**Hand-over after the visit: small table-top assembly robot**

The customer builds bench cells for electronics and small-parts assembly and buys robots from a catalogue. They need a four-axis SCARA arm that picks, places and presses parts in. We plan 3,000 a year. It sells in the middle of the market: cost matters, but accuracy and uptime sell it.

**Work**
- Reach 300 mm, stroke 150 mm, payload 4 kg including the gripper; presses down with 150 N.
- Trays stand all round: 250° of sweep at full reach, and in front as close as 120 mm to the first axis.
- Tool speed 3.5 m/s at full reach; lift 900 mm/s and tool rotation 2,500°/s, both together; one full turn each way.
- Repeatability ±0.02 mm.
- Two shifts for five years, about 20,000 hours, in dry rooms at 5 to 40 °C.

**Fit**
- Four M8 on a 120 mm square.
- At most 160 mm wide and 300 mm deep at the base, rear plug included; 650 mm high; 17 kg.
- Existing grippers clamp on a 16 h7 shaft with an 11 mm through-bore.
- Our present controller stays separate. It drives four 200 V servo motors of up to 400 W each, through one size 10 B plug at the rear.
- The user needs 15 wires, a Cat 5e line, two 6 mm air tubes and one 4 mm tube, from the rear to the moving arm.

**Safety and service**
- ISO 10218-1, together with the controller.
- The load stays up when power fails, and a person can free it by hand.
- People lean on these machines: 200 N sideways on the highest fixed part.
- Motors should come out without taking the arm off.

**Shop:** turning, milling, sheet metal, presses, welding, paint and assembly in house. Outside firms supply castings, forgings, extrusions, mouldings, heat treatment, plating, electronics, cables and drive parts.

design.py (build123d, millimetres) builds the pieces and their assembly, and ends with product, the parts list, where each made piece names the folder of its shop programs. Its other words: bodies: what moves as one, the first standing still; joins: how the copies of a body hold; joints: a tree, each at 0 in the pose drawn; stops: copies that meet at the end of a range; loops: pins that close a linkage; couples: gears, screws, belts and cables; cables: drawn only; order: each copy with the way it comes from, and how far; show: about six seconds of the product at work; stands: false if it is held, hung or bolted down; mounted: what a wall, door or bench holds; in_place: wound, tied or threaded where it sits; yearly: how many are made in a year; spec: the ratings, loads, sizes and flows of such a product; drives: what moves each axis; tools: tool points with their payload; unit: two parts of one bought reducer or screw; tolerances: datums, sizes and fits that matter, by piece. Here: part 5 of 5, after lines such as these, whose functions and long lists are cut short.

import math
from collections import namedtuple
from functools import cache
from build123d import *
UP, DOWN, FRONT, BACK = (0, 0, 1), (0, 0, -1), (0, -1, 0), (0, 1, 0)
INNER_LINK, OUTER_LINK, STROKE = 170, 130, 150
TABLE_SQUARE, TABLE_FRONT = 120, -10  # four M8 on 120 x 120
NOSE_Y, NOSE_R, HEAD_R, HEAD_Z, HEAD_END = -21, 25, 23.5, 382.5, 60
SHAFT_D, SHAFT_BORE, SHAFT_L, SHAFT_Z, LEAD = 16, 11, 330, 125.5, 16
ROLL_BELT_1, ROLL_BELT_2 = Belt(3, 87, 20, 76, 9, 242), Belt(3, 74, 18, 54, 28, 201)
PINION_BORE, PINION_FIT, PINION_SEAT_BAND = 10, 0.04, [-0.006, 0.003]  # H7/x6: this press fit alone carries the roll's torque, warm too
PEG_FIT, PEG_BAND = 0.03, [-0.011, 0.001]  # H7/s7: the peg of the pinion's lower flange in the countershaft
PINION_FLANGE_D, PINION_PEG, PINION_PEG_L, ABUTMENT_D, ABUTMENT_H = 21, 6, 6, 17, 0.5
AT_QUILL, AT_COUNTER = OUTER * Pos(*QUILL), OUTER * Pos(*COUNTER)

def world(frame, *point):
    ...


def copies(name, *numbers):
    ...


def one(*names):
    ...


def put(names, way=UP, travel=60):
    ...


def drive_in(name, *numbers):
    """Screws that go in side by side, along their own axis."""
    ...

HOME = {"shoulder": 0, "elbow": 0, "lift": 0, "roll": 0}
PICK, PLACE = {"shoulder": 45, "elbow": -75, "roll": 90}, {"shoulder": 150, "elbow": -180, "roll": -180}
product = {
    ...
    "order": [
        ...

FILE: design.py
        {"group": "connector plate", "steps": [
            put(one("Connector plate"), BACK), put(copies("Large clinch nut", 1, 2, 3, 4) + ["User socket-2"], FRONT), put(copies("Short standoff", 1, 2), BACK),
            put(one("Main socket") + ["Network socket-2"], BACK), drive_in("Main socket screw"), put(one("Harness plate"), FRONT), drive_in("Harness plate screw", 1, 2),
            put(copies("Screw lock", 3, 4), BACK), drive_in("Earth screw"), put(one("Earth lock washer"), FRONT), put(one("Earth lug"), FRONT), put(one("Earth nut"), FRONT),
            put(copies("Large air union", 3, 4) + ["Small air union-2", "Network socket nut-2"], FRONT), put(copies("Large union nut", 3, 4) + ["Small panel nut-2"], BACK),
            {"put": one("Harness wrap"), "in_place": "wound"}, {"put": copies("Cable tie", 1, 2), "in_place": "tied"}]},
        put(["@connector plate"], BACK), drive_in("Connector plate screw"), put(one("Main plug"), BACK),
        put(one("Hatch"), FRONT, 20), drive_in("Hatch screw"), put(one("Bottom plate"), DOWN, 20), drive_in("Bottom plate screw"),
    ],
    "show": [
        {"move": PICK, "seconds": 0.9}, {"move": {"lift": -STROKE + 30}, "seconds": 0.6}, {"move": {"lift": 0}, "seconds": 0.6},
        {"move": PLACE, "seconds": 1.3}, {"move": {"lift": -STROKE + 30}, "seconds": 0.6}, {"move": {"lift": 0}, "seconds": 0.6}, {"move": HOME, "seconds": 1.4},
    ],
    "tolerances": {
        "Countershaft": {"features": [{"at": [(PINION_BORE + PINION_FIT) / 2, 0, ROLL_BELT_2.z], "size": PINION_SEAT_BAND}]},
        "Pinion flange": {"features": [{"at": [(PINION_PEG + PEG_FIT) / 2, 0, PINION_PEG_L / 2], "size": PEG_BAND}]},
    },
    "stands": False,
    "mounted": one("Base"),
    "spec": {"grams": 15000, "mates": [["Base-1", f"holes {TABLE_SQUARE}"]],
             "loads": [{"on": "Shaft-1", "newtons": 150, "way": list(UP), "at": world(AT_QUILL, 0, 0, SHAFT_Z)},  # the rated press
                       {"on": "Post-1", "newtons": 200, "way": [1, 0, 0], "at": [-HEAD_R, 0, HEAD_Z + 5]}]},  # a hand on the post's head
}
